**Kick-off memo: industrial quadcopter with payload mount**

Spectrum inspectors and utility crews need to lift instruments over sites they can't drive to. We will build them a battery quadcopter with a payload mount, and a radio direction finder as its first payload. Plan for 10,000 aircraft a year. Processes and suppliers are open.

**Flight**
- Payload up to 2.7 kg, shielded from rotor vibration, with a clear view forward and down.
- Take-off mass at most 10 kg with the full payload.
- Total thrust at least 1.8 times the weight.
- 30 minutes' hover with the 1.1 kg direction finder, landing with 20% charge.
- A failed battery must not bring the aircraft down.
- Obstacle sensing in six directions, using our stock camera modules (14 × 64 × 8 mm).

**Handling**
- Fits a 1.4 × 1.4 m spot with the propellers turning.
- Packs into a case 600 × 500 × 550 mm inside.
- One person sets it up and changes batteries without tools.
- Survives a 3 g landing on level ground. Nothing on the payload comes within 20 mm of the ground.
- IP45.

**Payload interfaces**
- Power and data: 24 V, 4 A and CAN on an M8 four-pin connector.
- Receiver: 84 × 42 × 44 mm, 320 g.
- Five aerials, 14 mm across and 46 mm long, point down on M6 studs. Four stand on a 102 × 80 mm rectangle, the fifth midway along one long side and 2 mm inside its line.
- One aerial, 20 mm across and 68 mm long, points up.
- Each flank of the payload keeps a radio-clear space of 60 × 110 × 4 mm for flat aerials to be added later.

---

**What the air and the ground ask**

I budget 6.3 kg for the aircraft with its batteries, so it flies at 7.4 kg with the direction finder and 9.0 kg with the full payload. At 9.0 kg each rotor lifts 88 / 4 = 22 N. I size motors and arms for 45 N each, which gives 180 / 88 = 2.0 times the weight. For the landing, 3 g at 9.0 kg is 265 N, or 132 N per leg.

Endurance sets the rotor. With 533 mm propellers I estimate 765 W in hover at 7.4 kg. Two packs of 274 Wh, used to 80%, give 438 / 765 = 34 minutes. Hover power rises as the diameter falls: a 457 mm propeller needs about 890 W and stays up 29.5 minutes, which fails. A 610 mm propeller would need the rotors 77 mm further apart and make the aircraft about 1,385 mm wide. That just fits, but with longer arms and blades to fold. I keep 533 mm. The rear rotors stand 563 mm apart, so their tips pass with 30 mm between them.

One large battery would be simpler, but its failure ends the flight. Two packs in parallel, each with its own switches and 40 A fuse, can each carry the 24 A of a 9 kg hover.

**Where the payload hangs**

Under the middle of the belly the payload would balance best. But the case and its lower aerials are 208 mm tall and the mount takes another 24 mm, while the belly is only 227 mm above the ground. The legs would have to grow, and the carbon struts would stand beside the aerials. So the payload goes under the nose, and the fuselage is raked 13° nose-up to make room. The aerials end 25 mm above the ground, and the front rotors pass the case with about 35 mm to spare.

The price is balance. If the empty aircraft balances midway between the rotors, 2.7 kg hung 190 mm ahead moves the centre of mass 57 mm forward. The front rotors then carry about 26 N each.

**Rotors under the arms**

The motors hang below the arm tips. On top, the propellers would sweep the space where I want the link and satellite aerials. Hung below, they leave each pod's top free for an aerial post.

The motor is a direct-drive outrunner, size 6009, 130 rpm per volt, rated at 0.65 N·m and 1.4 N·m peak. At 22 N the ideal hover power is 140 W. With 70% rotor efficiency and about 3,200 rpm, that is 200 W / 335 rad/s = 0.60 N·m. At 26 N it becomes about 0.70 N·m, above the continuous rating. At 45 N it is about 1.2 N·m, inside the peak. Two 6900 bearings carry the shaft, and a shoulder between them takes the thrust.

I cant the front motors 4° and the rear ones 3° about their arms, so that the thrust helps the yaw. At the front, 22 N × sin 4° × 0.455 m = 0.7 N·m, slightly more than the rotor's own drag torque.

**An arm that folds and still flies stiff**

Arms that come off would need power, signal and coaxial plugs opened in the field. Hinged arms keep the wires whole. The 5 mm pin stands 12 mm to one side, so the loom passes through the middle of the joint.

A pin and latch alone would take 45 N × 311 mm = 14 N·m across a 19 mm fork, and any play there would grow sixteenfold at the motor. So a sleeve slides over the joint and wedges the root's tongue onto the arm with a 5° cone. Its ramps climb 8 mm per turn, shallow enough to lock themselves, and a ratchet backs them up. Disc springs press friction washers with 1 kN, for about 2 N·m. Motor, propeller and arm, 0.445 kg at 311 mm at most, need 1.4 N·m to stay folded.

The arm is a carbon tube, 22 mm with a 1 mm wall. Even across its dowel hole the 45 N gives only about 43 MPa. The leg struts, 20 mm tubes, see about 44 MPa at theirs in the 3 g landing.

**A metal spine in a plastic skin**

Each front arm brings 45 N × 351 mm = 15.8 N·m to its root. Over a 23 mm screw pitch that is 343 N per M3 screw, which I don't want threaded into plastic that creeps. Two die-cast yokes in A380 take the arms and a die-cast deck joins them, the rear one through a stamped bulkhead. The deck is also the battery tray, the roof over the boards and the rain gutter. Two cast beams tie the leg sockets together through the belly.

At 10,000 a year, tools for moulding and die casting pay. Shells, pods, sleeves, leg fittings and blades are PA6-GF30, the outer covers are ASA, and the battery cases are PC-ABS V0. The moulded shapes therefore carry draft, and edges where mould halves shut on each other lean 3°. Castings are drilled and tapped; only the hinge and motor pieces are also milled or turned. The payload case is a sawn 6063 extrusion. Its plates and hangers are stamped from 5052 sheet.

The mount is a cast lattice with four 15 mm rubber dampers. The front pair sits 56 mm ahead of the lattice's front feet, so two short stays tie that end up to the front yoke.

**Wires and rain**

Each arm carries an AWG16 pair, three signal wires and a coaxial lead. The driver sits in the pod above its motor, behind an O-ring, and sheds heat through pads into the motor base. Pods, top panel and battery contacts are sealed. The hatch only laps, and what passes it falls on the deck and drains at the tail. Drain slots are at most 0.9 mm wide, to stop the 1 mm test wire, and meshes cover the vents.

**Building and servicing**

The boards go under the deck, then come yokes, shells and hinge roots. The arms are pinned on and wired, and motors and drivers close the pods. Next come the covers with their cameras, then legs, batteries, hatch, mount, payload and propellers. In the field, each sleeve turns 90° and slides 10 mm, each leg collar is pushed and turned 90°, and a battery lifts out once the hatch is open and its retainer turned.

**Check against the brief**

Two changes required below before release are not yet in the model: it still has the front motors rated at 0.65 N·m, and it lacks the payload's 24 V converter.

- Payload 2.7 kg: missed. The rotors lift it, but the front motors would hover at about 0.70 N·m against 0.65 rated. Long hovers at full load are to be tested for heat. At the 10 kg limit they would need 0.70 × 10 / 9.0 = 0.78 N·m, so before release the front motors must become ones rated for at least 0.9 N·m, 15% above that estimate, whose extra mass will cost some hover time. By length alone, a stator 13 mm tall instead of 9 gives 0.65 × 13 / 9 = 0.94 N·m. Where those 4 mm go has to be worked out: downward they change what the folded blades pass, upward they take the room over the driver.
- Vibration: dampers fitted, isolation to be tested. View forward and down: met, as the case reaches 78 mm ahead of the nose with nothing below it.
- Take-off mass: 9.0 kg by budget. My sum of the pieces runs about 0.5 kg higher, so 9.5 kg is possible, and the stronger front motors may add 0.15 kg. Only 0.35 kg inside 10 kg: not shown until weighed with the new motors.
- Thrust: 2.0 times the weight in total, or 1.9 at 9.65 kg. Above 1.8 by calculation. In level flight the full payload, hung forward, brings the front rotors to 45 N first, at about 1.7 times the weight, or 1.6 at 9.65 kg. That misses 1.8: the new front motors must give 1.8 × 28 = 50 N, and the arms be recalculated.
- Hover: 34 minutes by estimate, about 31 if the extra half kilogram is real. The stronger front motors would then bring it to 8.05 kg and 870 W, which leaves 438 / 870 = 30 minutes, with nothing to spare. To be tested; if it falls short, the airframe must lose mass.
- Battery failure: met for hover. Full thrust draws 70 A, so one 40 A pack limits thrust to roughly 1.4 times the weight. Asking for more would blow the last fuse and drop the aircraft, so with one pack left the flight board holds its whole draw below 40 A, and acts before 70 A can blow its fuse; that timing is to be tested.
- Six directions: one module each, but the left and right ones look 48° off the nose. How well they cover straight sideways, 42° off their axes, is to be tested; if they see less than 84° wide, they must turn outward.
- Turning propellers: 1.23 × 1.16 m, met.
- Packed: about 460 × 420 × 450 mm with the legs off, to be measured.
- No tools: sleeves, leg collars, hatch and retainer all work by hand, met.
- 3 g landing: a skid, the worst tube, sees 84 N × 122 mm / 144 mm³ = 71 MPa, low against about 500 for carbon tube even if tripled at a hole; sockets and bonds are to be drop-tested.
- Ground clearance: 25 mm before the dampers sag. In a 3 g landing the legs spread and the dampers give, with only 5 mm to spare: to be worked out from the dampers' stiffness and tested. Past 5 mm, the legs must grow.
- IP45: to be tested. The ungasketed hatch and covers are the weak spot. If water reaches the boards, they need gaskets and the vents baffles.
- 24 V, 4 A and CAN on M8: one outlet is drawn, but its 24 V converter isn't in the model yet. The power board needs one for 24 × 4 = 96 W, with cooling.
- Receiver and six aerials: all carried to the brief's sizes, met.
- Radio-clear flanks: 69 × 121 × 4.5 mm on each side, met. Two screws alone hold each radome, as a 22 mm aluminium strap across it would cover more than a third of the 60 mm width.

design.py (build123d, millimetres) builds the pieces and their assembly, and ends with product, the parts list, where each made piece names the folder of its shop programs. Its other words: bodies: what moves as one, the first standing still; joins: how the copies of a body hold; joints: a tree, each at 0 in the pose drawn; stops: copies that meet at the end of a range; order: each copy with the way it comes from, and how far; show: about six seconds of the product at work; limbs: a latch, tab or flap that bends as part of its piece; yearly: how many are made in a year; spec: the ratings, loads, sizes and flows of such a product; drives: what moves each axis; tools: tool points with their payload; balances: it walks, flies, swims or balances; harnesses: wires and cables with their ends, holds and runs, cut to length. Part 1 of 4:

FILE: design.py
"""Folding industrial quadcopter with hanging motors and a damped payload under its nose."""

from collections import namedtuple
from functools import cache
from math import atan, atan2, degrees, pi, radians, sqrt, tan

from build123d import *


def way(heading, rise=0):
    """Unit vector, heading degrees from +X toward +Y and rise degrees above that plane."""
    return Vector(1, 0, 0).rotate(Axis.Y, -rise).rotate(Axis.Z, heading)


def facet(at, heading, rise=0, lean=0):
    """A flat of the skin through a point; lean tips its normal forward."""
    return Plane(at, z_dir=way(heading, rise).rotate(Axis.Y, lean))


def through(a, b, c):
    """A flat of the skin through three corners, anticlockwise from outside."""
    return Plane(a, z_dir=(Vector(b) - Vector(a)).cross(Vector(c) - Vector(a)))


def frame(at, z, x=None):
    return Plane(at, x_dir=x, z_dir=z).location


def point(place, *at):
    return (place * Pos(*at)).position


def heading_of(place, *along):
    return point(place, *along) - place.position


Drilled = namedtuple("Drilled", "at along d depth tap tap_depth ream", defaults=(0, 0, 0))
SIDES = (1, -1)  # left, right
QUARTERS = ((1, 1), (-1, 1), (-1, -1), (1, -1))
CUT, KEEP = Mode.SUBTRACT, Mode.INTERSECT
FLIP = Rot(180, 0, 0)
PITCH = {2: 0.4, 2.5: 0.45, 3: 0.5, 4: 0.7}  # ISO 261 coarse threads
CLEAR = {2: 2.4, 2.2: 2.5, 2.5: 2.9, 2.9: 3.3, 3: 3.4, 4: 4.5}
PILOT = {2.2: 1.75, 2.9: 2.3}  # thread-forming screws
DRAFT, CAST_DRAFT, SHUT_OFF = 1, 2, 3  # the last is for edges along which a mould's halves shut on each other
SLOPE, SHUT_SLOPE = tan(radians(DRAFT)), tan(radians(SHUT_OFF))
INSIDE_R, RIB_R = 1, 0.5  # inside corners of mouldings: between walls, and at the roots of ribs

# Fuselage, in its own frame: X along the raked belly, Y to the left, Z up
RAKE, BODY_HEIGHT = 13, 300
BODY = Pos(0, 0, BODY_HEIGHT) * Rot(0, -RAKE, 0)
WALL, SEAM, LIP, LIP_WALL = 1.8, 0.3, 4, 1.4
HALF, BELLY, TAIL, WAIST = 57, -75, -170, 20
RIDGE_X, RIDGE_Z, SHOULDER_Z, BACK_SLOPE, BROW_SLOPE, NOSE_LEAN = 66, 122, 113, 6, 4, 12
CHIN, NOSE_CORNER, NOSE_FLOOR, NOSE_TOP = (167, 0, -48), (165, HALF, 55), -19, 92
Arm = namedtuple("Arm", "root heading rise length socket post_x neck_top neck_d cant fold park")
ARMS = {
    "front": Arm(root=(142, 44, -45), heading=64, rise=-12, length=351, socket=84, post_x=20, neck_top=80, neck_d=21, cant=4, fold=113, park=29),
    "rear": Arm(root=(-145, 34, 61), heading=126, rise=0, length=312, socket=50, post_x=8, neck_top=90, neck_d=30, cant=-3, fold=125, park=9),
}
FLANK = [facet((0, HALF, 0), 90), facet((0, HALF, WAIST), 90, 3)]
CORNER_HEADING = 48
CORNER = facet(NOSE_CORNER, CORNER_HEADING, 0, NOSE_LEAN)
HULL = [
    *FLANK, CORNER,
    facet((0, 0, BELLY), 90, DRAFT - 90), facet((0, HALF, -63), 90, -53),
    facet((RIDGE_X, 0, RIDGE_Z), 90, 90 - DRAFT, -BACK_SLOPE), facet((RIDGE_X, 52, SHOULDER_Z), 90, 56, -BACK_SLOPE),
    facet((RIDGE_X, 0, RIDGE_Z), 90, 90 - DRAFT, BROW_SLOPE), facet((RIDGE_X + 10, 52, SHOULDER_Z), 90, 56, BROW_SLOPE),
    facet((TAIL, 0, 0), 180 - DRAFT), facet(CHIN, DRAFT, 0, NOSE_LEAN),
    *(facet(arm.root, arm.heading, arm.rise) for arm in ARMS.values()),
]
NOSE = [facet((94, HALF, 0), 89.3), facet((94, HALF, WAIST), 89.3, 3), CORNER, facet(CHIN, 0, 0, NOSE_LEAN)]
CHEEK_A, CHEEK_B, CHEEK_C = (17, 55, 57), (88, 57, 20), (88, 61, 35)
CHEEK_D, CHEEK_E, CHEEK_F = (34, 60, 64), (61, 52, 104), (126, 53, 92)
CHEEK = [
    through(CHEEK_A, CHEEK_C, CHEEK_B), through(CHEEK_C, CHEEK_D, CHEEK_E), through(CHEEK_A, CHEEK_E, CHEEK_D),
    through(CHEEK_B, CHEEK_C, CHEEK_F), facet((0, 46, 0), -90), facet((0, 0, 106), 0, 90),
]
LEG_PAD, LEG_PAD_SIZE, LEG_BOLTS = (-6, 57.6, -58), (64, 30), (50, 16)
BLISTER = [
    facet(LEG_PAD, 90), facet((0, 30, 0), -90),
    *(facet((LEG_PAD[0] + s * LEG_PAD_SIZE[0] / 2, LEG_PAD[1], 0), 90 - s * 80) for s in SIDES),
    *(facet((0, LEG_PAD[1], LEG_PAD[2] + s * LEG_PAD_SIZE[1] / 2), 90, s * 88) for s in SIDES),
]
BAY_HALF, BAY_FLOOR, BAY_TAIL, BAY_FRONT, BAY_PEAK = 61, -83, -172, -41, (-126, 0, 20)
BAY_RAMPS = [facet((-55.5, 0, BAY_FLOOR), 90, SHUT_OFF - 90, -32), facet((BAY_PEAK[0], BAY_HALF, BAY_PEAK[2] - 1), 90, 90 - SHUT_OFF, -20)]  # these run out on belly and tail
BAY = [
    facet((0, BAY_HALF, 0), 90), facet((0, 0, BAY_FLOOR), 90, DRAFT - 90), facet((0, BAY_HALF, -73), 90, -57),
    facet((BAY_TAIL, 0, 0), 180 - DRAFT), facet((-153, BAY_HALF, 0), 135), facet((BAY_FRONT, 0, 0), DRAFT),
    facet(BAY_PEAK, 90, 90 - DRAFT, 25), *BAY_RAMPS,
]
SKINS = {"hull": (HULL, 6), "nose": (NOSE, 6), "bay": (BAY, 3.6), "cheek": (CHEEK, 0), "blister": (BLISTER, 0)}  # flats, edge radius
HATCH_LINE = [(-200, 84), (-115, 82), (-67, 80), (-32, 68), (4, 49), (64, 116), (64, 150), (-200, 150)]
NOSE_LINE = [(240, NOSE_TOP), (133, NOSE_TOP), (99, 36), (94, 12), (127, NOSE_FLOOR), (240, NOSE_FLOOR)]
NOSE_EDGE = [*NOSE_LINE[:4], (130, NOSE_FLOOR - 2.8), (240, NOSE_FLOOR - 2.8)]
BAY_LINE = [(-200, -13), (-200, -110), (-47, -110), (-47, -23), (-126, 14)]
WINDOW = [(-147, -3), (-147, -66), (-54, -66), (-54, -25), (-125, 8)]
WINDOW_THROAT, THROAT_Y = [(-144, -5), (-144, -62), (-72, -62), (-72, -19), (-125, 5)], 51.5
SLATS, SLAT_HEIGHT = (-17, -29, -41, -53), 5
DECK_SCREWS = [(78, 5), (111, -12), (-64, -3)]
BAY_LUGS = [DECK_SCREWS[2], (-103, 15)]
NOSE_SCREWS, NOSE_SEAT = [(158, 80), (136, 0)], 0.5
LUG_Y, BAY_RIBS, CHEEK_WELL = 58.6, (-146, -73), (63, 100)
HATCH_LIP_TOP, LAP, SEAM_LAP, DRAIN = 97, 3, 1.6, 0.9  # drains are too narrow for the 1 mm wire of IP4X

# Panels, each in its own frame with Z outward
Panel = namedtuple("Panel", "place length width opening screws")
TOP = Panel(Pos(RIDGE_X, 0, RIDGE_Z) * Rot(0, BROW_SLOPE, 0) * Pos(63, 0, 0), 118, 76, (104, 56), [(-50, 33), (-8, 33), (46, 33)])
KEEL = Panel(Pos(40, 0, BELLY) * Rot(0, 180, 0), 150, 76, (136, 58), [(-60, 33), (4, 33), (50, 33)])
SOLE = Panel(Pos(-113, 0, BAY_FLOOR) * Rot(0, 180, 0), 108, 84, (94, 67), [(-40, 37.5), (0, 37.5), (40, 37.5)])
PAD_DEPTH = 8.5
TOP_SEAL, TOP_SEAL_CORD, TOP_SEAL_GROOVE = (110, 60), (1.2, 1.3), (1.9, 1)  # its middle line; width and height
TOP_RIB_X, TOP_RIB_Y, TOP_RIB = (-50.5, -15.1), 11, (1.8, 8)

# Arm hinge, in the arm's frame: X along the arm, Y to the side that it folds to
ROOT_BASE, ROOT_NECK, ROOT_FLARE, ROOT_END, ROOT_FOOT = (52, 34), 31, 25, 33, 4
ROOT_BOLTS = [(y, z) for y in (-21, 21) for z in (-11.5, 11.5)]
PIN_X, PIN_Y, PIN_D, EAR_R, FORK, SHIM = 40, 12, 5, 5.5, 19, 0.5
FORK_PLAY, KNUCKLE_STOCK = 0.2, 0.4  # the arm's knuckle is milled to width, and the presser takes up its play in the fork
KNUCKLE_Z = (SHIM - FORK / 2, FORK / 2 - SHIM - FORK_PLAY)
PIN_LENGTH, PIN_THREAD, WIRE_WAY, WAY_Y = 30, 5, 14, -2
PRESSER_D, DISC_STACK = 7, 3.1  # 1 kN of disc springs on two friction washers holds a folded arm with 2 N m
ROOT_DOWELS, DOWEL = [(-17, z) for z in (-9, 9)], (3, 4.8)
BUSH_X, BUSH_END, BUSH_SEAT, BUSH_SQUEEZE, LOOM_D = 58, 60, 12, 0.2, 6  # the seat passes an XT30 plug
PEG, PEG_HOLE, PEG_SUNK, FITTING_PEG_X, POD_PEG = (3, 4), 3.03, 0.15, 75, 9  # a dowel clocks each bonded tube
TUBE_D, TUBE_WALL, BOND = 22, 1, 0.1
BARREL_FROM, TUBE_FROM, CONE_FROM, TONGUE_TO, RING_X, CATCH_X, BARREL_TO = 49, 52, 51.5, 59, 62, 67.5, 82
BARREL_R, GROOVE_R, CATCH_R, CATCH_ARC, CATCH_THICK, TWIST, CORD = 12.8, 13.25, 14.25, 70, 3, 90, 1.5
SLEEVE_FROM, SLEEVE_D, SLEEVE_BORE, SLEEVE_FLUTES, SLEEVE_TRAVEL = 50, 35, 29, 24, 10
CONE_ANGLE, SADDLE_ARC, RAMP_LEAD, RAMP_ARC, RAMP_STOP, LUG_ARC, LUG_X = 5, 174, 8, 80, 5, 55, (65.5, 69.5)
LUG_START, TAKE_UP = 180 - RAMP_STOP - TWIST - LUG_ARC, 1.2  # the sleeve can be turned on, to take up scatter and wear
STOP_X = LUG_X[1] + SLEEVE_TRAVEL
CLICKS, CLICK_R, CLICK_D, CLICK_ARC, CLICK_ROOM = 36, 14.1, 1.6, 80, 0.5  # the ratchet that keeps the sleeve from turning back

# Motor and pod: Z up the shaft from the bell's face, X outward along the arm
TUBE_Z, POD_D, POD_WALL, POD_FROM, POD_SHOULDER, POD_CROWN, SOCKET_D, SOCKET_DEPTH = 52, 73, 2, 21, 36, 41, 27, 30
POD_BOLT_R, POD_SEAT = 29, 32
POD_BOLTS = [(POD_BOLT_R * way(a).X, POD_BOLT_R * way(a).Y) for a in (45, 135, 225, 315)]
CAP_D, CAP_TOP, POST_D, POST_TOP, POST_WALL, SPIGOT = 38, 126, 20, 132, 1.4, 4
LENS_Z, LENS_SIZE, LENS_X = 58, (10, 20), {"front": 33, "rear": 30}
COMPASS_Z, COMPASS_SIZE = 69, (22, 15, 7)
COMPASS_WAY, CAP_PLUG, CAP_FLANGE, LENS_SKIRT, AERIAL_WAY, AERIAL_SOCKET_X = (13, 17), 3, 1.2, 3, 11, 3.5
BELL_D, BELL_HEIGHT, BELL_FLOOR, RING_D, RING_Z = 70, 20, 2.5, 66.5, (6, 18)
STATOR_D, STATOR_BORE, STATOR_Z, SLOTS, MAGNETS, AIR_GAP = 60, 40, (7.5, 16.5), 24, 28, 0.4  # size 6009
SHAFT_D, BEARING_D, BEARING_W, BEARING_Z, INNER_RING_D = 10, 22, 6, (5.5, 16), 13.8  # bearing 6900-2RS, whose lips close the pod round the shaft
BELL_SPIGOT, SHAFT_BORE, CLIP_SIZE = (17, 5), (6, 24), (8, 16, 1)  # E-clip DIN 6799 size 8
BASE_TOP, DRIVER_Z, DRIVER_D, CLIP_Z, CLIP_ROOM, SHAFT_TOP, SHAFT_HEAD = 23.5, 26.5, 67, 22.5, 14.8, 25, (12, 1.5)
LEAD_X, LEAD_Z, LEAD_SLOT, LEAD_WAY, WINDING_TOP, COOLING_PAD, COOLING_AT = 24.5, 25, (6, 14, 2.5), 6, 19, (20, 9, 3.5), (2, 20)
GLUE_LINE, BEARING_TIGHT, BELL_TIGHT = 0.02, 0.01, 0.02  # a bond's gap and two interferences
RIM_D, RIM_TOP, SEAL_GROOVE_D, SEAL_GROOVE_Z = 68.3, 25.5, 66.4, (22.3, 24.3)  # groove for O-ring 66 x 1.5

# Propeller 2110
PROP_D, PROP_PITCH, PIVOT_X, HUB_THICK, HUB_BOLT_Y, STOP_D = 533, 254, 18, 5.5, 13.8, 9.5
BLADE_ROOT_R, BLADE_THICK, BLADE_SWING, HUB_SEAT, STRAP_THICK, STRAP_WIDTH = 10, 4.5, 101.8, 3.5, 2, 16
PIVOT_D, PIVOT_BOSS, PIVOT_SEAT = 8, (14.5, 3), 2  # each blade turns on a steel bush, clamped between hub and strap
PIVOT_Z = -HUB_THICK - PIVOT_BOSS[1]
BLADE_Z = PIVOT_Z - SHIM - BLADE_THICK / 2
STRAP_Z = BLADE_Z - BLADE_THICK / 2 - 2 * SHIM - STRAP_THICK
BLADE_ROWS = [  # radius, chord, thickness, share of the true pitch angle
    (30, 16, 3.8, 0), (42, 20, 4.2, 0.1), (58, 36, 4.3, 0.5), (78, 48, 4.2, 0.85), (105, 52, 3.9, 1), (140, 48, 3.4, 1),
    (180, 40, 2.8, 1), (220, 30, 2.2, 1), (250, 21, 1.7, 1), (PROP_D / 2, 12, 1.3, 1),
]

# Legs: Z up the strut from the middle of the socket's dome
HIP, ANKLE = (9, 64, 233.2), (1, 156, 9.5)
STRUT_D, SKID_D, SKID_LENGTH, SKID_AHEAD, FOOT_D, FOOT_LENGTH = 20, 15, 296, 8, 19, 18
DOME_R, SOCKET_SHOULDER, SOCKET_END, LEG_SPIGOT_R, LEG_CATCH_Z, PLUG_R, PLUG_LENGTH = 16, -20, -36, 12.5, -28, 9, 20
KEY_WIDTH, FERRULE_FLANGE, LEG_COLLAR_D, LEG_COLLAR_END, WING_SPAN = 4, 3, 33, -46, 54
LEG_FLANGE, COLLAR_CORD, COLLAR_SQUEEZE, COLLAR_LEAD_IN = 4.2, 2.5, 2.1, (6, 1.2)
TOOTH_X, TOOTH_HEIGHT, COLLAR_LIFT = (2.6, 4.8), 0.4, 0.5  # the tooth behind which a locked collar drops
DOME_HEEL = facet((0, 0, SOCKET_SHOULDER + 0.3), 90, 90 - SHUT_OFF)  # the underside between dome and flange
SOCKET_GATE_X, GATE_POCKET = 11, (3.6, 5, 0.6)  # the vestige of the socket's gate stands in a pocket of the ferrule's flange
FERRULE_PEG_Z, TEE_PEG_X, TEE_PEG_Z = -52, 17, 26
BEAM_Z, BEAM_WEB, BEAM_END, BEAM_BOSS = (-70.4, -53.5, -46), 3, (8, 2), (6.6, 9)  # bottom, top in the middle and at the ends
TEE_LENGTH, TEE_STEM, TEE_WALL, TEE_BAR_WALL, TEE_SEAT = 52, 42, 2.2, 1.6, 11

# Payload: Z up from the middle of its underside
PAYLOAD_LEAN = 3
PAYLOAD = Pos(178, 0, 74) * Rot(0, PAYLOAD_LEAN, 0)
CASE_HEIGHT, CASE_WALL, END_PLATE, COLUMN, COLUMN_R, CASE_HALF = 158, 1.8, 2, (51, 37), 14, (61, 46)
CASE_TOP = CASE_HEIGHT + 2 * END_PLATE
PORTS = [(x * 28, y * 41.5) for x, y in QUARTERS]
STUBS = [*((x * COLUMN[0], y * 40) for x in SIDES for y in SIDES), (0, 38)]
STUB_SIZE, MAST_AT, MAST_SIZE, STUD_HOLE, BREATHER_AT = (14, 46), (56, -39), (20, 68), 6.5, (0, -22)  # studs M6 x 0.75
RADOME_SIZE, RADOME_Z, RADOME_BOLTS = (72, 146, 6), 78, [(-8, 64), (16, -64)]
PLATE_CORNERS, PLATE_RADIUS = [(sx * x, sy * y) for sx, sy in QUARTERS for x, y in ((66, 52), (40, 52), (30, 47))[::sx * sy]], 11
HANGER_BOLT_Y, HANGER_BOLT_Z, GLAND_Z, GLAND_D, LID_BOLTS = 13, 130, 112, 8, [(-33, -23), (-33, 23)]
FLOOR_HOLES = [(CLEAR[2.9], PORTS), (STUD_HOLE, [*STUBS, BREATHER_AT])]
LID_HOLES = [(CLEAR[2.9], PORTS), (STUD_HOLE, [MAST_AT]), (CLEAR[3], LID_BOLTS)]
RECEIVER_SIZE, RECEIVER_Z, RECEIVER_SOCKETS = (44, 42, 84), 56, [(14, 64), (-14, 64), (14, 76), (-14, 76), (0, 64), (0, 120)]
HANGER_BOLTS, RECEIVER_BOLTS = ([(s * HANGER_BOLT_Y, z) for s in SIDES] for z in (HANGER_BOLT_Z, RECEIVER_Z + 10))
COAX_SOCKET = (2, 1.3)  # U.FL, whose plug passes the aerials' holes and nuts

# Payload mount, in the fuselage's frame
HORN_AT, HORN_HALF, STAY_FOOT, STAY_WIDTH, STAY_THICK = (177, -38), 12, (188, -72), 8, 1.5
MOUNT_TOP, MOUNT_THICK, MOUNT_REAR_BOLT, MOUNT_FRONT_BOLT = -78, 4, (-20, 33), (140, 14)  # the rear bolt is in the belly cover's frame
DAMPER_SIZE, DAMPERS, HANGER_THICK, HANGER_RADIUS, HANGER_EDGE = (15, 15), {"rear": (86, 13), "front": (196, 25)}, 2, 2, 9
DAMPER_FOOT = MOUNT_TOP - MOUNT_THICK - DAMPER_SIZE[1]

# Sensors and lamps; each frame lies on the cover's outer face
NOSE_TABS = [[(151, 94), (153, 75), (163, 75), (165, 94)], [(102, 3), (111, -6), (141, -5), (141, 5)]]
NOSE_FLOOR_NOTCH = [(110, -54), (127, -54), (166, -30), (166, 30), (127, 54), (110, 54)]
NOSE_GATE, NOSE_GATE_X = (8, 1.2), NOSE_FLOOR_NOTCH[2][0] + 0.6  # a pad under the cover's floor takes the gate, clear of the shells
EYE_SIZE, EYE_BASE, EYE_D, RANGER_Y, RANGER_D, EYE_BOLT_Y, EYE_RECESS = (14, 64, 8), 52, 9, 4.6, 7, 15, 0.5
PILOT_LENS, PILOT_BOLT_Y, PILOT_SIZE = 14, 12, (20, 30, 12)
NOSE_FACE = Pos(*CHIN) * Rot(0, NOSE_LEAN, 0)
PILOT_CAMERA = NOSE_FACE * frame((0, 0, 52), (1, 0, 0), (0, 0, 1))
CORNER_EYE = Pos(*NOSE_CORNER) * Rot(0, NOSE_LEAN, 0) * Rot(0, 0, CORNER_HEADING) * frame((0, -18, -12), (1, 0, 0), (0, 1, 0))
EYES = {
    "front": NOSE_FACE * frame((0, 0, 102), (1, 0, 0), (0, 1, 0)),
    "left": CORNER_EYE,
    "right": frame(*(Vector(v.X, -v.Y, v.Z) for v in (CORNER_EYE.position, heading_of(CORNER_EYE, 0, 0, 1), heading_of(CORNER_EYE, -1, 0, 0)))),
    "top": TOP.place * Pos(18, 0, WALL) * Rot(0, 0, 90),
    "rear": frame((BAY_TAIL + EYE_SIZE[1] / 2 * SLOPE, 0, -40), (-1, 0, 0), (0, 0, 1)),
    "down": SOLE.place * Pos(36, 0, WALL),
}
LAMP_D, LAMP_AT, LAMP_DROP, SCOOP_X, VENT_X, VENT_R = 13, 12, 5, -28, -48, 15
SOLE_LAMPS = [(LAMP_AT, y) for y in (-22, 0, 22)]
TOP_LAMPS, BEACON_AT, BEACON_SIZE = [(-2, -19), (-2, 19)], (-30, -21), (24, 34)
BUTTON_AT, BUTTON_D, USB_AT, USB_WINDOW, PORT_AT, PORT_DROP = (-41, 19), 9, (-23, 19), (13, 7.5), -21, 10
KEY_REACH, TETHER, TETHER_HOLE = PORT_DROP - 3, 21, 3
PAYLOAD_SOCKET_AT, PAYLOAD_SOCKET_D, PAYLOAD_PLUG = (-18, 0), 8, (10, 16)  # M8 circular connector

# Hatch and battery retainer
HATCH_AXIS, HATCH_PIN, HATCH_KNUCKLE_Y, KNUCKLE, KNUCKLE_R, HATCH_OPEN, HEEL = (70, 131), 3, 17, 4, 5, 150, 10
CHEEKS_Y = [HATCH_KNUCKLE_Y + s * (KNUCKLE + SEAM) for s in SIDES]
HASP_Z, HASP_ROOT, HASP_WIDTH, HASP_THICK, NIB, HASP_BEND = 64, 83.6, 16, 1.6, (1.5, 6, 5), 5  # the hasp on the hatch's tail snaps over a nib
RETAINER_X, RETAINER_D, RETAINER_SEAT, RETAINER_FLOOR, GRIP_THICK, GRIP_TOP, FINGER = -123, 14, 79.5, 3.5, 3.4, 98.5, (30, 30, 4)
DOG_ARC, DOG_R, DOG_HEADINGS, DOG_HEIGHT = 30, (3.9, 6.5), (45, 225), 1.5
HOLD_DOWN_X, HOLD_DOWN_GAP, HOLD_DOWN_THICK, GUARD_X = (-30, 24, 44), 0.6, 1.1, (-134, -94)

# Frame
DECK_X, DECK_HALF, DECK_TOP, DECK_THICK, DECK_EAR_Y, BOARD_Z = (-121, 118), 51.2, -8, 2, 54.6, -15
TIE_POSTS, TIE_Y, TIE_Z, DECK_WAY, DECK_WAY_SIZE = (-110, -40, 6, 100), 45.5, -34, (65, -48), (16, 14)
DECK_RIM, DECK_NOSE, GUTTER_HALF, SPOUT_HALF, STOP_HEIGHT = (1.8, 4), (130, 34), 7, 5, 18
GUIDE_X, GUIDE_SIZE = (-64, 36), (14, 3.4, 50)
BULKHEAD_THICK, BULKHEAD_RADIUS, BULKHEAD_SIDE = 1, 3, [(30, -1.5), (48, 50), (48, 70)]
BULKHEAD_FEET, BULKHEAD_BOLTS, BULKHEAD_PIPS = ([(s * y, z) for s in SIDES] for y, z in ((24, 3.5), (42, 64.5), (42, 57)))
BULKHEAD_CORNERS = [*BULKHEAD_SIDE, *((-y, z) for y, z in BULKHEAD_SIDE[::-1])]
PIP_HOLE, PIP_TRAVEL = DOWEL[0] + 0.1, 1  # one of the yoke's pips places the bulkhead; the other, in a slot, only clocks it
BULKHEAD_HOLES = [(CLEAR[3], BULKHEAD_FEET + BULKHEAD_BOLTS), (PIP_HOLE, BULKHEAD_PIPS[:1])]
YOKE_BOLTS, YOKE_SEAT, YOKE_SPIGOT = [(122.5, s * 26) for s in SIDES], -19, (6, 1.5)
YOKE_PAD, YOKE_WALL = 5, 2.4
YOKES = {"front": (116, -63, -25), "rear": (-115, 43, 78.5)}  # open face, bottom, top
YOKE_HALF = {"front": 55, "rear": 52}

# Batteries: X from the middle of the pack, Z from its seam
PACK_SIZE, PACK_X, PACK_Y, PACK_WALL, PACK_DRAFT, PACK_RIB = (160, 48, 96), -27, 25.5, 2, 0.6, 1.4
PACK_TOP = DECK_TOP + PACK_SIZE[2]
CELLS, STACK_SIZE, STACK_X, PACK_BOARD_X, TAB_Z = 12, (132, 39.6, 91), -11, 58, 30  # the cells can swell by 9%
CELL_PAD, CELL_PAD_WINDOW, CELL_PAD_RADIUS = (126, 84, 2.5), (106, 68), 3
HANDLE_X, HANDLE_SIZE, HANDLE_BAR, PACK_RIBS_X, PACK_KEY = 4, (60, 10, 19), 3.5, (-45, 57), (6, 6.4, 22)
CONTACT_SIZE, CONTACT_BLADES = (10, 30, 11), [(-11, 1.2), (11, 1.2), (-4.5, 0.6), (-1.5, 0.6), (1.5, 0.6), (4.5, 0.6)]  # place and thickness
KEYPAD_X, KEYPAD_SIZE, KEY_Z, GAUGE_Z = 60.5, (9, 38), 12, (2, -3.5, -9, -14.5)

# Gasket and meshes
GASKET_SIZE, GASKET_WINDOW, GASKET_RADIUS, GASKET_WELL, MESH_THICK = (16, 36, 2), (9, 29), 2, 1.35, 0.2
MESHES = {  # corners, and their radius
    "louvre": ([(-146, -3.6), (-146, -64), (-70, -64), (-70, -17.7), (-125, 7.2)], 5),
    "vent": ([(x * (VENT_R + 3), y * (VENT_R + 3)) for x, y in QUARTERS], 10),
    "scoop": ([(x * 7, y * 32) for x, y in QUARTERS], 3),
}

# Boards
BOARD, BOARD_RADIUS = 1.6, 3
Board = namedtuple("Board", "length width holes hole_d")
POWER_BOARD = Board(100, 80, [(x * 45, y * 25) for x, y in QUARTERS], 3.2)
FLIGHT_BOARD = Board(44, 68, [(x * 17, y * 29) for x, y in QUARTERS], 3.2)
VISION_BOARD = Board(70, 80, [(x * 30, y * 35) for x, y in QUARTERS], 3.2)
PORT_BOARD = Board(58, 54, [(-25, 0), (8, -23), (8, 11)], 2.4)
LAMP_BOARD = Board(22, 60, [(5, -11), (5, 11)], 2.4)
PACK_BOARD = Board(42, 88, [], 0)
ARM_LAMP_BOARD = Board(LENS_SIZE[0] - 0.6, LENS_SIZE[1] - 0.6, [], 0)
POWER_AT, FLIGHT_AT, VISION_AT = (Pos(x, 0, BOARD_Z) * FLIP for x in (60, -18, -80))
ISOLATOR = (7, 6)
MODULE_SIZE, CHIP_PAD, PAD_SQUEEZE = (38, 23, 3), (20, 20, 2.5), 0.5
SINK_SIZE, SINK_BASE, SINK_TOP, FIN_PITCH, FAN_SIZE = 42, 2.5, 24, 4.6, (40, 10)
SINK_Z = BOARD + MODULE_SIZE[2] + CHIP_PAD[2] - PAD_SQUEEZE
FAN_BOLTS = [(x * 16, y * 16) for x, y in QUARTERS]  # 40 mm fan
CONTACT_X = PACK_BOARD_X + BOARD + CONTACT_SIZE[0] / 2

# The nets on each kind of socket, from pin 1 on
CAMERA_PINS, COMPASS_PINS, CONTROL_PINS = ["+5V", "DM", "DP", "GND"], ["+3V3", "SCL", "SDA", "GND"], ["PWM", "TLM", "GND"]
FLIGHT_PINS = ["+5V", *(f"{net}{k}" for k in (1, 2, 3, 4) for net in CONTROL_PINS[:2]), "SCL", "SDA", "KEY", "CANH", "CANL", "GND"]
LINK_PINS, PORT_PINS = ["TX", "RX", "RADIO_TX", "RADIO_RX", "KEY", "GND"], ["+5V", "+5V", "DM", "DP", "USB_DM", "USB_DP", "KEY", "LAMPS", "BEACON", "GND", "GND"]
LAMP_PINS, CONTACT_PINS = ["+5V", "LAMPS", "BEACON", "GND"], ["VBAT", "GND", "SCL", "SDA", "KEY", "SLOT"]
SUPPLY_PINS, PAYLOAD_PINS, ARM_LAMP_PINS = ["+5V_COMPUTER", "GND", "+5V_OUTLETS", "GND"], ["PAYLOAD", "CANH", "GND", "CANL"], ["RED", "+12V", "GREEN"]


def outlet(pins, name):
    """The nets at the socket that feeds a unit: its 5 V come through a fuse or a current limit of their own."""
    return [f"{net}_{name}" if net == "+5V" else net for net in pins]


def numbered(pins, k):
    """The nets of the k-th of several like sockets."""
    return [net if net[0] == "+" or net == "GND" else f"{net}{k}" for net in outlet(pins, k)]


# Features that many pieces share. Those that return nothing work on the part that is being built.

def outline(corners, radius=0, grow=0):
    with BuildSketch() as sketch:
        area = sum(a[0] * b[1] - a[1] * b[0] for a, b in zip(corners, [*corners[1:], corners[0]]))
        Polygon(*(corners if area > 0 else corners[::-1]), align=None)
        if grow:
            offset(amount=grow, kind=Kind.INTERSECTION)
        if radius:
            fillet(sketch.vertices(), radius)
    return sketch.sketch


def oblong(length, width, radius=0, at=((0, 0),)):
    with BuildSketch() as sketch:
        with Locations(*at):
            RectangleRounded(length, width, radius) if radius else Rectangle(length, width)
    return sketch.sketch


def discs(d, at=((0, 0),)):
    with BuildSketch() as sketch:
        with Locations(*at):
            Circle(d / 2)
    return sketch.sketch


def level(z):
    return Plane.XY.offset(z)


def station(x):
    """Sketch plane across X; its coordinates are Y and Z."""
    return Plane.YZ.offset(x)


def profile(y):
    """Sketch plane across Y; its coordinates are X and Z, and it faces -Y."""
    return Plane.XZ.offset(-y)


def pad(sketch, plane, height, taper=0, mode=Mode.ADD, both=False):
    extrude(plane * sketch, amount=abs(height), dir=plane.z_dir * (1 if height > 0 else -1), taper=taper, both=both, mode=mode)


def turned(corners, axis=Axis.Z, mode=Mode.ADD, start=0, arc=360):
    """Revolves corners (radius, place along the axis) about Z or X."""
    plane = Plane.XZ if axis == Axis.Z else Plane.YX
    revolve((plane * outline(corners)).rotate(axis, start), axis, arc, mode=mode)


def band(inner, outer, start, end):
    return [(inner, start), (outer, start), (outer, end), (inner, end)]


def rod(at, along, d, length, taper=0):
    plane = Plane(at, z_dir=along)
    if taper:
        return Solid.make_cone(d / 2, d / 2 - length * tan(radians(taper)), length, plane)
    return Solid.make_cylinder(d / 2, length, plane)


def boss(at, along, d, length, taper=0):
    add(rod(at, along, d, length, taper))


def bore(at, along, d, length, taper=0):
    add(rod(at, along, d, length, taper), mode=CUT)


def drill(holes):
    """Drilled holes with their 118 degree points; threads are plain, at the major diameter."""
    tools = []
    for hole in holes:
        r, wide, reach = hole.d / 2, (hole.tap or hole.ream) / 2, hole.tap_depth or hole.depth - 0.5
        mouth = [(wide, -0.5), (wide, reach), (r, reach)] if wide else [(r, -0.5)]
        half = Plane.XZ * outline([(0, -0.5), *mouth, (r, hole.depth), (0, hole.depth + r / tan(radians(59)))])
        tools.append(frame(hole.at, hole.along) * Solid.revolve(half.face(), 360, Axis.Z))
    add(tools, mode=CUT)


def tapped(at, along, size, depth):
    return Drilled(tuple(at), tuple(along), round(size - PITCH[size], 2), depth + 2 * PITCH[size], size, depth)


def block(x, y, z):
    return Solid.make_box(x[1] - x[0], y[1] - y[0], z[1] - z[0], Plane((x[0], y[0], z[0])))


def within(flats, depth=0):
    """What lies depth or more behind all the flats."""
    solid = block((-260, 260), (-90, 90), (-160, 160))
    for flat in flats:
        solid = solid.split(flat.offset(-depth), Keep.BOTTOM)
    return solid


@cache
def skin(name, depth=0):
    """The left half of a faceted body with rounded edges, depth under its outer face."""
    flats, radius = SKINS[name]
    if not radius:
        return within(flats, depth)
    solid = within([*flats, facet((0, -20, 0), -90)], radius).offset_3d([], radius - depth, kind=Kind.ARC)
    return solid.split(Plane.XZ, Keep.BOTTOM)


@cache
def whole(name, depth=0):
    return skin(name, depth).fuse(skin(name, depth).mirror(Plane.XZ))


def across(corners, grow=0):
    """A side-view outline, drawn right through the fuselage."""
    return Solid.extrude((profile(80) * outline(corners, grow=grow)).face(), (0, -160, 0))


def other_hand(piece):
    with BuildPart() as part:
        mirror(piece, Plane.XZ)
    return part.part


# Fuselage

def panel_opening(panel, reach=6):
    """The left half of the opening under a panel; its ends have draft."""
    x, y = panel.opening[0] / 2, panel.opening[1] / 2
    mouth = x + (y - 3 + LAP + 1) * SHUT_SLOPE
    corners = [(-mouth, -LAP - 1), (mouth, -LAP - 1), (x, y - 3), (x - 3, y), (3 - x, y), (-x, y - 3)]
    return panel.place * Solid.extrude((level(-5) * outline(corners)).face(), (0, 0, 5 + reach))


def panel_fasteners(panel):
    """Place and size of the screws along a panel's left edge."""
    return [(at, 2.2) for at in panel.screws] + [(MOUNT_REAR_BOLT, 2.9)] * (panel is KEEL)


def panel_pilots(panel):
    return [Drilled(tuple(point(panel.place, *at, -0.5)), tuple(heading_of(panel.place, 0, 0, -1)), PILOT[size], PAD_DEPTH) for at, size in panel_fasteners(panel)]


def panel_seat(panel, *bodies):
    """Opens the wall under a panel, and sets a rib behind each of its screws."""
    add(panel_opening(panel), mode=CUT)
    for (x, _), size in panel_fasteners(panel):
        face = (profile(62) * oblong(size + 3.2, 2 * PAD_DEPTH + 1, at=[(x, 0)])).face()
        rib = panel.place * Solid.extrude_taper(face, (0, panel.opening[1] / 2 + 0.8 - 62, 0), DRAFT)
        add([rib & skin(body, WALL / 2) for body in bodies if rib.intersect(skin(body, WALL / 2))])


def nose_y(x, z):
    """Where the nose cover's left side lies."""
    return min(flat.origin.Y - ((x - flat.origin.X) * flat.z_dir.X + (z - flat.origin.Z) * flat.z_dir.Z) / flat.z_dir.Y for flat in NOSE[:2])


def root_place(end, side=1):
    """An arm's frame in the fuselage's; its Y points the way that it folds."""
    arm = ARMS[end]
    along = way(side * arm.heading, arm.rise)
    fold = way(side * (arm.heading + (90 if end == "front" else -90)))
    return frame((arm.root[0], side * arm.root[1], arm.root[2]), along.cross(fold), along)


def root_holes(end):
    """The holes for screws, dowels and wires in the shell under a hinge root."""
    place = root_place(end)
    sizes = [(at, CLEAR[3]) for at in ROOT_BOLTS + ROOT_DOWELS] + [((0, 0), WIRE_WAY)]
    return [Drilled(tuple(point(place, 0, *at)), tuple(heading_of(place, -1, 0, 0)), d, WALL + 1) for at, d in sizes]


def shell_holes():
    mount = Drilled((*MOUNT_FRONT_BOLT, BELLY), (0, 0, 1), CLEAR[3], WALL + 1)
    return [*root_holes("front"), *root_holes("rear"), *panel_pilots(TOP), *panel_pilots(KEEL), mount]


def leg_bolts():
    return [(LEG_PAD[0] + x * LEG_BOLTS[0] / 2, LEG_PAD[2] + z * LEG_BOLTS[1] / 2) for x in SIDES for z in SIDES]


def horn_notch():
    """Where the front yoke's horn passes the chin; it widens toward the seam."""
    end, half = HORN_HALF + 0.6, 3.7
    corners = [(y, HORN_AT[1] + s * (half + (end - y) * SHUT_SLOPE)) for y, s in ((-LAP - 1, -1), (end, -1), (end, 1), (-LAP - 1, 1))]
    return Solid.extrude((station(150) * outline(corners)).face(), (40, 0, 0))


def seam_lap(outer, inner, length):
    """The layer of the wall between two depths, drawn along Y from the seam."""
    edge = skin("hull", outer).faces().sort_by(Axis.Y)[0] - skin("hull", inner).faces().sort_by(Axis.Y)[0]
    return Solid.extrude(edge.face(), (0, length, 0))


@cache
def shell_half(lapped, moulded=False):
    under = WALL + 0.15
    with BuildPart() as part:
        for body in ("hull", "cheek", "blister"):
            add(skin(body))
        for body in ("hull", "cheek", "blister"):
            add(skin(body, WALL), mode=CUT)
        if lapped:  # the left shell's tongue runs in a rebate of the right one
            add(seam_lap(WALL / 2, WALL, -SEAM_LAP) - across(HATCH_LINE, LIP))
        else:
            add(seam_lap(WALL / 2 - BOND, WALL + 0.5, SEAM_LAP + 0.2), mode=CUT)
        # A stepped lip runs under the hatch and under the nose cover, with a tab at each screw
        hatch_lip = (across(HATCH_LINE, LIP - 1) - across(HATCH_LINE, -LIP)) & block((TAIL, 90), (0, 70), (0, HATCH_LIP_TOP))
        nose_lip = (across(NOSE_LINE, LIP - 1) - across(NOSE_LINE, -LIP)).fuse(*(across(tab) for tab in NOSE_TABS)) & block((80, 166), (40, 70), (-6.5, 100))
        add((skin("hull", WALL / 2) & hatch_lip) - skin("hull", under + LIP_WALL))
        add((skin("hull", WALL / 2) & nose_lip) - skin("nose", under + LIP_WALL))
        add(across(HATCH_LINE) - (skin("hull", under) & hatch_lip), mode=CUT)
        add(across(NOSE_LINE), mode=CUT)
        add((skin("nose", under) & nose_lip) - skin("nose", under + LIP_WALL))
        add(across(BAY_LINE), mode=CUT)
        add(horn_notch(), mode=CUT)
        panel_seat(TOP, "hull")
        panel_seat(KEEL, "hull", "blister")
        for x, z in NOSE_SCREWS:
            boss((x, nose_y(x, z) - under - 0.7, z), (0, -1, 0), 5.2, 5, DRAFT)
            bore((x, HALF, z), (0, -1, 0), PILOT[2.2], 14)
        for x, z in BAY_LUGS[1:]:
            boss((x, HALF - 1, z), (0, -1, 0), 5.2, 4.5, DRAFT)
            bore((x, HALF + 1, z), (0, -1, 0), PILOT[2.2], 8)
        for x, _ in leg_bolts()[::2]:  # a pocket takes each leg beam's end
            size, middle = Vector(BEAM_END[0] + 0.2, BEAM_Z[2] - BEAM_Z[0] + 0.4), [(x, LEG_PAD[2] - 0.1)]
            pad(oblong(size.X + 2 * LIP_WALL, size.Y + 2 * LIP_WALL, LIP_WALL, middle) - oblong(size.X, size.Y, at=middle), profile(LEG_PAD[1] - WALL), LAP)
        for x, z in leg_bolts():
            bore((x, HALF + 1, z), (0, -1, 0), CLEAR[3], 3)
        nib = [(TAIL + 0.5, HASP_Z), (TAIL - NIB[0], HASP_Z), (TAIL - NIB[0], HASP_Z + 1), (TAIL + 0.5, HASP_Z + NIB[2])]
        pad(outline(nib), profile(NIB[1] / 2), NIB[1] / 2)
        add(rod((CHEEK_WELL[0], HALF, CHEEK_WELL[1]), (0, -1, 0), 5, 10, 3) - skin("hull", WALL / 3), mode=CUT)
        for x, z in DECK_SCREWS:
            boss((x, HALF - 1, z), (0, -1, 0), 7, HALF - 1 - DECK_EAR_Y)
            bore((x, HALF + 1, z), (0, -1, 0), CLEAR[3], 5)
        if not moulded:
            drill(shell_holes())
    return part.part


def make_left_shell():
    return shell_half(True)


def make_right_shell():
    return other_hand(shell_half(False))


def hinge_holes(d, lugs):
    """For the two pins, through the lugs at those distances from the middle."""
    return [Drilled((HATCH_AXIS[0], s * (max(lugs) + KNUCKLE / 2), HATCH_AXIS[1]), (0, -s, 0), d, max(lugs) - min(lugs) + KNUCKLE + 1) for s in SIDES]


def knuckles(corners, y, z):
    """A pair of hinge lugs with drafted cheeks; z is the height of the pin."""
    for s in SIDES:
        wedge = outline([(s * y + a * (KNUCKLE / 2 - 20 * b * SLOPE), z + 20 * b) for a, b in QUARTERS])
        add(Solid.extrude((profile(80) * outline(corners, 0.8)).face(), (0, -160, 0)) & Solid.extrude((station(-100) * wedge).face(), (200, 0, 0)))


def hatch_rib(side, y):
    """A drafted rib with that side view, which ends just above the packs."""
    low, high = PACK_TOP + HOLD_DOWN_GAP, RIDGE_Z + 1
    section = [(y + s * (HOLD_DOWN_THICK / 2 + (z - low + 1) * 0.55 * SLOPE), z) for s, z in ((1, low - 1), (1, high), (-1, high), (-1, low - 1))]
    return across(side) & Solid.extrude((station(TAIL) * outline(section)).face(), (300, 0, 0)) & whole("hull", WALL / 2)


def hatch_heel():
    """The face of a knuckle that lands on the top panel when the hatch is open."""
    pin = Pos(HATCH_AXIS[0], 0, HATCH_AXIS[1])
    shut, foot = pin * Rot(0, -HATCH_OPEN, 0) * pin.inverse() * TOP.place, (TOP.place.inverse() * pin).position.X
    return [(at.X, at.Z) for at in (point(shut, foot + HEEL + s * 1.8, 0, WALL) for s in SIDES[::-1])]


def make_hatch(moulded=False):
    (x, z), edge, (tail, heel, toe), low, high = HATCH_AXIS, HATCH_LINE[-2][0] - SEAM, HOLD_DOWN_X, PACK_TOP + HOLD_DOWN_GAP, RIDGE_Z + 1
    knuckle = [(x - 34, z - 13.2), (edge, z - 10.4), (edge, z - KNUCKLE_R), (x + KNUCKLE_R - 1, z - KNUCKLE_R), (x + KNUCKLE_R - 1.6, z + KNUCKLE_R - 1), *hatch_heel()]
    hold_down = [(tail - 8, high), (tail, SHOULDER_Z - 4.5), (heel, low), (toe, low), (edge - 0.7, high)]  # backs a knuckle, and keeps a pack on its contacts
    guard = [(GUARD_X[0] - 8, high), (GUARD_X[0], low), (GUARD_X[1], low), (GUARD_X[1] + 8, high)]  # shuts only beside a locked retainer, and keeps it so
    inner, outer, tip = TAIL - SEAM, TAIL - SEAM - HASP_THICK, HASP_Z - 6
    hasp = [(TAIL + 1, HASP_ROOT), (inner, HASP_ROOT), (inner, tip), (outer - 3.5, tip + 0.4), (outer - 3.5, tip + 2), (outer, tip + 2.4), (outer, HASP_ROOT + 6), (TAIL + 1, HASP_ROOT + 8)]
    with BuildPart() as part:
        add(whole("hull"))
        add(across(HATCH_LINE, -SEAM), mode=KEEP)
        knuckles(knuckle, HATCH_KNUCKLE_Y, z)
        add(whole("hull", WALL), mode=CUT)
        add([hatch_rib(side, s * HATCH_KNUCKLE_Y) for side in (hold_down, guard) for s in SIDES])
        fillet(part.edges(Select.NEW), RIB_R)
        pad(outline(hasp), profile(0), HASP_WIDTH / 2, both=True)
        pad(oblong(NIB[1] + 1, NIB[2], 0.4, [(0, HASP_Z + NIB[2] / 2 - 0.1)]), station(inner), -HASP_THICK, -3, CUT)
        if not moulded:
            drill(hinge_holes(HATCH_PIN + 0.3, [HATCH_KNUCKLE_Y]))
    return part.part


def eye_holes(place):
    """Windows for a vision module's two cameras and its ranger, and its two screws."""
    sizes = [(s * y, d) for y, d in ((EYE_BASE / 2, EYE_D + 0.5), (RANGER_Y, RANGER_D + 0.5), (EYE_BOLT_Y, CLEAR[2])) for s in SIDES]
    return [Drilled(tuple(point(place, 0, y, 0)), tuple(heading_of(place, 0, 0, -1)), d, WALL + 1) for y, d in sizes]


def pilot_camera_holes():
    sizes = [(0, PILOT_LENS + 0.5), *((s * PILOT_BOLT_Y, CLEAR[2]) for s in SIDES)]
    return [Drilled(tuple(point(PILOT_CAMERA, 0, y, 0)), tuple(heading_of(PILOT_CAMERA, 0, 0, -1)), d, WALL + 1) for y, d in sizes]


def nose_holes():
    return [hole for name in ("front", "left", "right") for hole in eye_holes(EYES[name])] + pilot_camera_holes()


def nose_room(depth, radius=0):
    """What lies depth under the nose cover's outer face; radius rounds the corner between its floor and its walls."""
    floor = facet((127, 0, NOSE_FLOOR + SEAM + depth), 0, DRAFT - 90)
    with BuildPart() as part:
        add(whole("nose", depth))
        split(bisect_by=floor, keep=Keep.BOTTOM)
        if radius:
            fillet(part.faces().sort_by(Axis.Z)[0].edges(), radius)
    return part.part


def make_nose_cover(moulded=False):
    with BuildPart() as part:
        add(nose_room(0))
        add(nose_room(WALL, INSIDE_R), mode=CUT)
        add(across(NOSE_EDGE, -SEAM), mode=KEEP)
        pad(outline(NOSE_FLOOR_NOTCH), level(NOSE_FLOOR - 1), 6, mode=CUT)
        pad(oblong(*NOSE_GATE[::-1], at=[(NOSE_GATE_X, 0)]), level(NOSE_FLOOR + SEAM), WALL)
        for name in ("left", "right"):
            pad(oblong(EYE_SIZE[0] + 6, EYE_SIZE[1] + 20, 5), Plane(EYES[name]).offset(0.2), -EYE_RECESS - 0.2, 55, CUT)
        for x, z in NOSE_SCREWS:
            for s in SIDES:
                seat = Plane((x, s * (nose_y(x, z) - NOSE_SEAT), z), x_dir=way(0, -RAKE), z_dir=(0, s, 0))
                pad(oblong(14, 5, 2.4, [(2, 0)]), seat, 2, mode=CUT)
                pad(discs(CLEAR[2.2]), seat, -WALL, mode=CUT)
        if not moulded:
            drill(nose_holes())
    return part.part


def window_funnel(grow, past=0):
    with BuildPart() as part:
        loft([profile(BAY_HALF - 0.6 + past * 1.2) * outline(WINDOW, 6 + grow, grow), profile(THROAT_Y - past * 0.2) * outline(WINDOW_THROAT, 3 + grow, grow)], ruled=True)
    return part.part


def bay_drains():
    """Notches in the seam: one for the deck's spout, and one in the bay's lowest corner."""
    end = SPOUT_HALF + 0.2
    flare = (end + 1) * SHUT_SLOPE
    notch = lambda low, high: outline([(-1, low - flare), (end, low), (end, high - flare), (-1, high)])
    heights = [(DECK_TOP - DECK_THICK - 0.1, DECK_TOP + DRAIN), (BAY_FLOOR + WALL, BAY_FLOOR + WALL + DRAIN - 0.2)]
    return [Solid.extrude((station(BAY_TAIL - 1) * notch(*span)).face(), (5, 0, 0)) for span in heights]


def bay_holes():
    return [hole for hole in eye_holes(EYES["rear"]) if hole.at[1] > 0] + panel_pilots(SOLE)


@cache
def make_left_bay(moulded=False):
    with BuildPart() as part:
        add(skin("bay"))
        for x, z in BAY_LUGS:
            pad(oblong(9, 15, 4.4, [(x, z - 3)]), profile(LUG_Y), LUG_Y - HALF + 1)
        for x in BAY_RIBS:
            pad(oblong(5, 9, 2, [(x, BAY_FLOOR + 5.5)]), profile(BAY_HALF - 16), -13, 2)
        add(skin("bay", WALL), mode=CUT)
        add(skin("hull") - across(BAY_LINE), mode=CUT)
        add(window_funnel(2.4))
        fillet(part.edges(Select.NEW), INSIDE_R)
        add(window_funnel(0, 1), mode=CUT)
        for z in SLATS:
            slat = [(THROAT_Y + y, z + s * SLAT_HEIGHT / 2) for y, s in ((0, -1), (3, -0.95), (1.4, 1), (0, 1))]
            add(Solid.extrude((station(-160) * outline(slat)).face(), (110, 0, 0)) & window_funnel(1.2))
        panel_seat(SOLE, "bay")
        add(bay_drains(), mode=CUT)
        for (x, z), size in zip(BAY_LUGS, (3, 2.2)):
            bore((x, LUG_Y + 1, z), (0, -1, 0), CLEAR[size], 5)
        if not moulded:
            drill(bay_holes())
    return part.part


def make_right_bay():
    return other_hand(make_left_bay())


def panel_plate(panel):
    """A flat cover with a rim that beds on the drafted shells, and its edge screws."""
    x, y, cut = panel.length / 2, panel.width / 2, 7
    corners = [(sx * a, sy * b) for sx, sy, flip in ((1, 1, 1), (-1, 1, -1), (-1, -1, 1), (1, -1, -1)) for a, b in ((x, y - cut), (x - cut, y))[::flip]]
    pad(outline(corners, 3), level(-1), WALL + 1)
    pad(outline([(-60, -60 * SLOPE), (0, 0), (60, -60 * SLOPE), (60, -3), (-60, -3)]), station(-x - 1), 2 * x + 2, mode=CUT)
    pad(oblong(*panel.opening, 3), level(0), -2, mode=CUT)
    pad(discs(CLEAR[2.2], [(a, s * b) for a, b in panel.screws for s in SIDES]), level(-2), 5, mode=CUT)


def board_posts(at, height):
    for x, y in at:
        boss((x, y, 0), (0, 0, -1), 5, height, DRAFT)
        bore((x, y, -height), (0, 0, 1), PILOT[2.2] + 0.05, height + 0.4, 0.55)


def roof_band(width, height):
    """A band round the top panel's opening, which lies on the shells' drafted roof."""
    roof, (length, span) = [(y, -abs(y) * SLOPE) for y in (-60, 0, 60)], TOP_SEAL
    with BuildPart() as part:
        pad(oblong(length + width, span + width, 4 + width / 2) - oblong(length - width, span - width, 4 - width / 2), level(0), 2, both=True)
        pad(outline([*roof, *((y, z + height) for y, z in roof[::-1])]), station(0), length, mode=KEEP, both=True)
    return part.part


def make_top_seal():
    return roof_band(*TOP_SEAL_CORD)

def make_top_panel(moulded=False):
    axis = point(TOP.place.inverse(), HATCH_AXIS[0], 0, HATCH_AXIS[1])
    knuckle = [(axis.X + 12, 1), (axis.X + 2, axis.Z + KNUCKLE_R - 1), (axis.X - KNUCKLE_R + 1, axis.Z + KNUCKLE_R - 1), (axis.X - KNUCKLE_R + 0.4, 1)]
    with BuildPart() as part:
        panel_plate(TOP)
        pad(oblong(32, 1.4, at=[(28, s * y) for y in (12, 16, 20, 24) for s in SIDES]), level(WALL), 0.7, 5)
        pad(oblong(20, 1.4, at=[(-39, y) for y in (-4, 0, 4)]), level(WALL), 0.7, 5)
        for y in CHEEKS_Y:
            knuckles(knuckle, y, axis.Z)
        add(roof_band(*TOP_SEAL_GROOVE), mode=CUT)
        with BuildSketch(mode=Mode.PRIVATE) as ribs:  # a frame of ribs leads the hinge's load to four screws
            add(oblong(TOP_RIB[0], TOP.opening[1] - 5, at=[(x, 0) for x in TOP_RIB_X]))
            add(oblong(TOP_RIB_X[1] - TOP_RIB_X[0], TOP_RIB[0], at=[(sum(TOP_RIB_X) / 2, s * TOP_RIB_Y) for s in SIDES]))
            fillet(ribs.vertices(), TOP_RIB[0] / 2 - 0.1)
        pad(ribs.sketch, level(0), -TOP_RIB[1], DRAFT)
        fillet(part.edges(Select.LAST).filter_by(lambda edge: abs(edge.center().Z) < 0.01), RIB_R)
        pad(discs(TETHER_HOLE, [(USB_AT[0], USB_AT[1] - TETHER)]), level(-1), 4, mode=CUT)
        board_posts([(PORT_AT + x, y) for x, y in PORT_BOARD.holes], PORT_DROP)
        pad(discs(LAMP_D, [*TOP_LAMPS, BEACON_AT]), level(-1), 4, mode=CUT)
        pad(discs(BUTTON_D, [BUTTON_AT]), level(-1), 4, mode=CUT)
        pad(oblong(*USB_WINDOW, 3, [USB_AT]), level(-1), 4, mode=CUT)  # room for a USB-C plug's overmould
        for hole in eye_holes(TOP.place.inverse() * EYES["top"]):
            bore(hole.at, hole.along, hole.d, hole.depth)
        if not moulded:
            drill(top_hinge_holes())
    return part.part


def top_hinge_holes():
    return [hole._replace(at=tuple(point(TOP.place.inverse(), *hole.at))) for hole in hinge_holes(HATCH_PIN, CHEEKS_Y)]


def make_belly_cover():
    with BuildPart() as part:
        panel_plate(KEEL)
        pad(oblong(62, 18, 3, [(36, 0)]), level(WALL), 0.6, 20)
        pad(oblong(78, 1.4, at=[(28, s * y) for y in (13, 17) for s in SIDES]), level(WALL), 0.6, 10)
        pad(oblong(2 * VENT_R + 8, 1.2, at=[(VENT_X, 4 * k + 2) for k in range(-5, 5)]), level(WALL), 0.6, 10)
        for k in range(-3, 4):
            pad(oblong(2 * sqrt(VENT_R ** 2 - (4 * k) ** 2), 2, 0.9, [(VENT_X, 4 * k)]), level(-1), 4, mode=CUT)
        pad(discs(CLEAR[2.9], [(MOUNT_REAR_BOLT[0], s * MOUNT_REAR_BOLT[1]) for s in SIDES]), level(-2), 5, mode=CUT)
        pad(discs(PAYLOAD_SOCKET_D + 0.2, [PAYLOAD_SOCKET_AT]), level(-2), 5, mode=CUT)
    return part.part


def make_sensor_panel():
    with BuildPart() as part:
        panel_plate(SOLE)
        for s in SIDES:
            pad(oblong(24, 22, 4, [(SCOOP_X, s * 20)]), level(WALL), 1, 30)
            pad(oblong(6, 16, 1.5, [(SCOOP_X, s * 20)]), level(-1), 5, mode=CUT)
        pad(oblong(20, 12, 3, [(SCOOP_X, 0)]), level(WALL), 0.6, 20)
        board_posts([(LAMP_AT + x, y) for x, y in LAMP_BOARD.holes], LAMP_DROP)
        pad(discs(LAMP_D, SOLE_LAMPS), level(-1), 4, mode=CUT)
        pad(oblong(DRAIN, 14, at=[(SOLE.opening[0] / 2 - 1, y) for y in (-22, 0, 22)]), level(-1), 4, mode=CUT)  # drains
        for hole in eye_holes(SOLE.place.inverse() * EYES["down"]):
            bore(hole.at, hole.along, hole.d, hole.depth)
    return part.part


def make_lamp_lens():
    r = LAMP_D / 2 - BOND / 2
    with BuildPart() as part:
        with BuildSketch(Plane.XZ):
            with BuildLine():
                Polyline((0, 2.6), (0, 0), (r - 1.4, 0), (r - 1.2, -WALL), (r, -WALL), (r, 0), (r + 2, 0), (r + 2, 1))
                TangentArc((0, 2.6), (r + 2, 1), tangent=(1, 0))
            make_face()
        revolve()
    return part.part


def make_beacon_dome():
    d, height = BEACON_SIZE
    with BuildPart() as part:
        boss((0, 0, 0), (0, 0, 1), d, height, 6)
        fillet(part.edges().sort_by(Axis.Z)[-1], 5)
        offset(amount=-WALL, openings=part.faces().sort_by(Axis.Z)[0])
    return part.part


def make_power_key():
    """A plunger hangs from a diaphragm, whose skirt is buttoned into the panel."""
    r = BUTTON_D / 2
    with BuildPart() as part:
        turned([(0, -KEY_REACH), (1.5, -KEY_REACH), (1.7, WALL), (r - 0.9, WALL), (r - 0.8, -1.2), (r, -1.2), (r + 0.7, -0.3), (r + 0.7, 0), (r + 0.2, 0), (r + 0.2, WALL),
                (r + 2, WALL), (r + 1.8, WALL + 1), (0, WALL + 1)])
    return part.part


def make_port_plug():
    """It is peeled out by its tab, and hangs on a tether that is buttoned into the panel."""
    (length, width), r = USB_WINDOW, TETHER_HOLE / 2 + 0.1
    button = [(0, 1.4), (r + 1.6, 1.4), (r + 1.8, 0), (r, 0), (r, -WALL), (r + 0.6, -WALL), (r - 0.6, -WALL - 2), (0, -WALL - 2)]
    with BuildPart() as part:
        pad(oblong(length + 5, width + 5, 4), level(0), 1.4, 10)
        pad(oblong(10, 2.4, 1, [(0, width / 2 + 0.6)]), level(1.4), 8, 2)
        loft([level(z) * oblong(length + 2 * more, width + 2 * more, 3 + more) for z, more in ((0, 0.1), (-WALL, 0.1), (-WALL - 0.5, 0.4), (-WALL - 1, -0.1))], ruled=True)
        pad(oblong(length - 2.6, width - 2.6, 1.7), level(-WALL - 1), WALL + 1, 3, CUT)
        pad(oblong(4, TETHER, at=[(0, -TETHER / 2)]), level(0), 1, 5)
        add(Pos(0, -TETHER) * Solid.revolve((Plane.XZ * outline(button)).face(), 360, Axis.Z))
    return part.part


# Frame and batteries

def board_bolts():
    """Where the three boards under the deck are screwed on, in the fuselage's frame."""
    boards = ((POWER_AT, POWER_BOARD), (FLIGHT_AT, FLIGHT_BOARD), (VISION_AT, VISION_BOARD))
    return [point(place, *hole, 0) for place, board in boards for hole in board.holes]


def deck_holes():
    under = [tapped(at, (0, 0, 1), 3, DECK_TOP - BOARD_Z + 1.2) for at in board_bolts()]
    eyes = [Drilled((x, s * (TIE_Y + 1.4), TIE_Z + 3.5), (0, -s, 0), 4, 3.5) for x in TIE_POSTS for s in SIDES]
    yoke = [Drilled((*at, DECK_TOP), (0, 0, -1), CLEAR[3], DECK_TOP - YOKE_SEAT + YOKE_SPIGOT[1] + 1) for at in YOKE_BOLTS]
    feet = [tapped((YOKES["rear"][0] + BULKHEAD_THICK, *at), (1, 0, 0), 3, 8) for at in BULKHEAD_FEET]
    return under + eyes + yoke + feet + [tapped((x, s * DECK_EAR_Y, z), (0, -s, 0), 3, 6.5) for x, z in DECK_SCREWS for s in SIDES]


def deck_plan(inset=0):
    """From the gutter at the tail to the tab over the front yoke, with a notch for the port lead."""
    (x, y), (length, depth) = DECK_WAY, DECK_WAY_SIZE
    nose, front, tab, half, gutter = (size - inset for size in (DECK_NOSE[0], DECK_X[1], DECK_NOSE[1], DECK_HALF, GUTTER_HALF))
    left = [(nose, tab), (front, tab), (front, half), (DECK_X[0] + inset, half), (DECK_X[0] + inset, gutter), (TAIL + SEAM + inset, gutter)]
    right = [(a, -b) for a, b in left[::-1]]
    notch = [(x + s * (length / 2 + inset), b) for s in SIDES[::-1] for b in (y + depth / 2 + inset, -half)[::s]]
    return outline([*left, *right[:3], *notch, *right[3:]], 1.5)
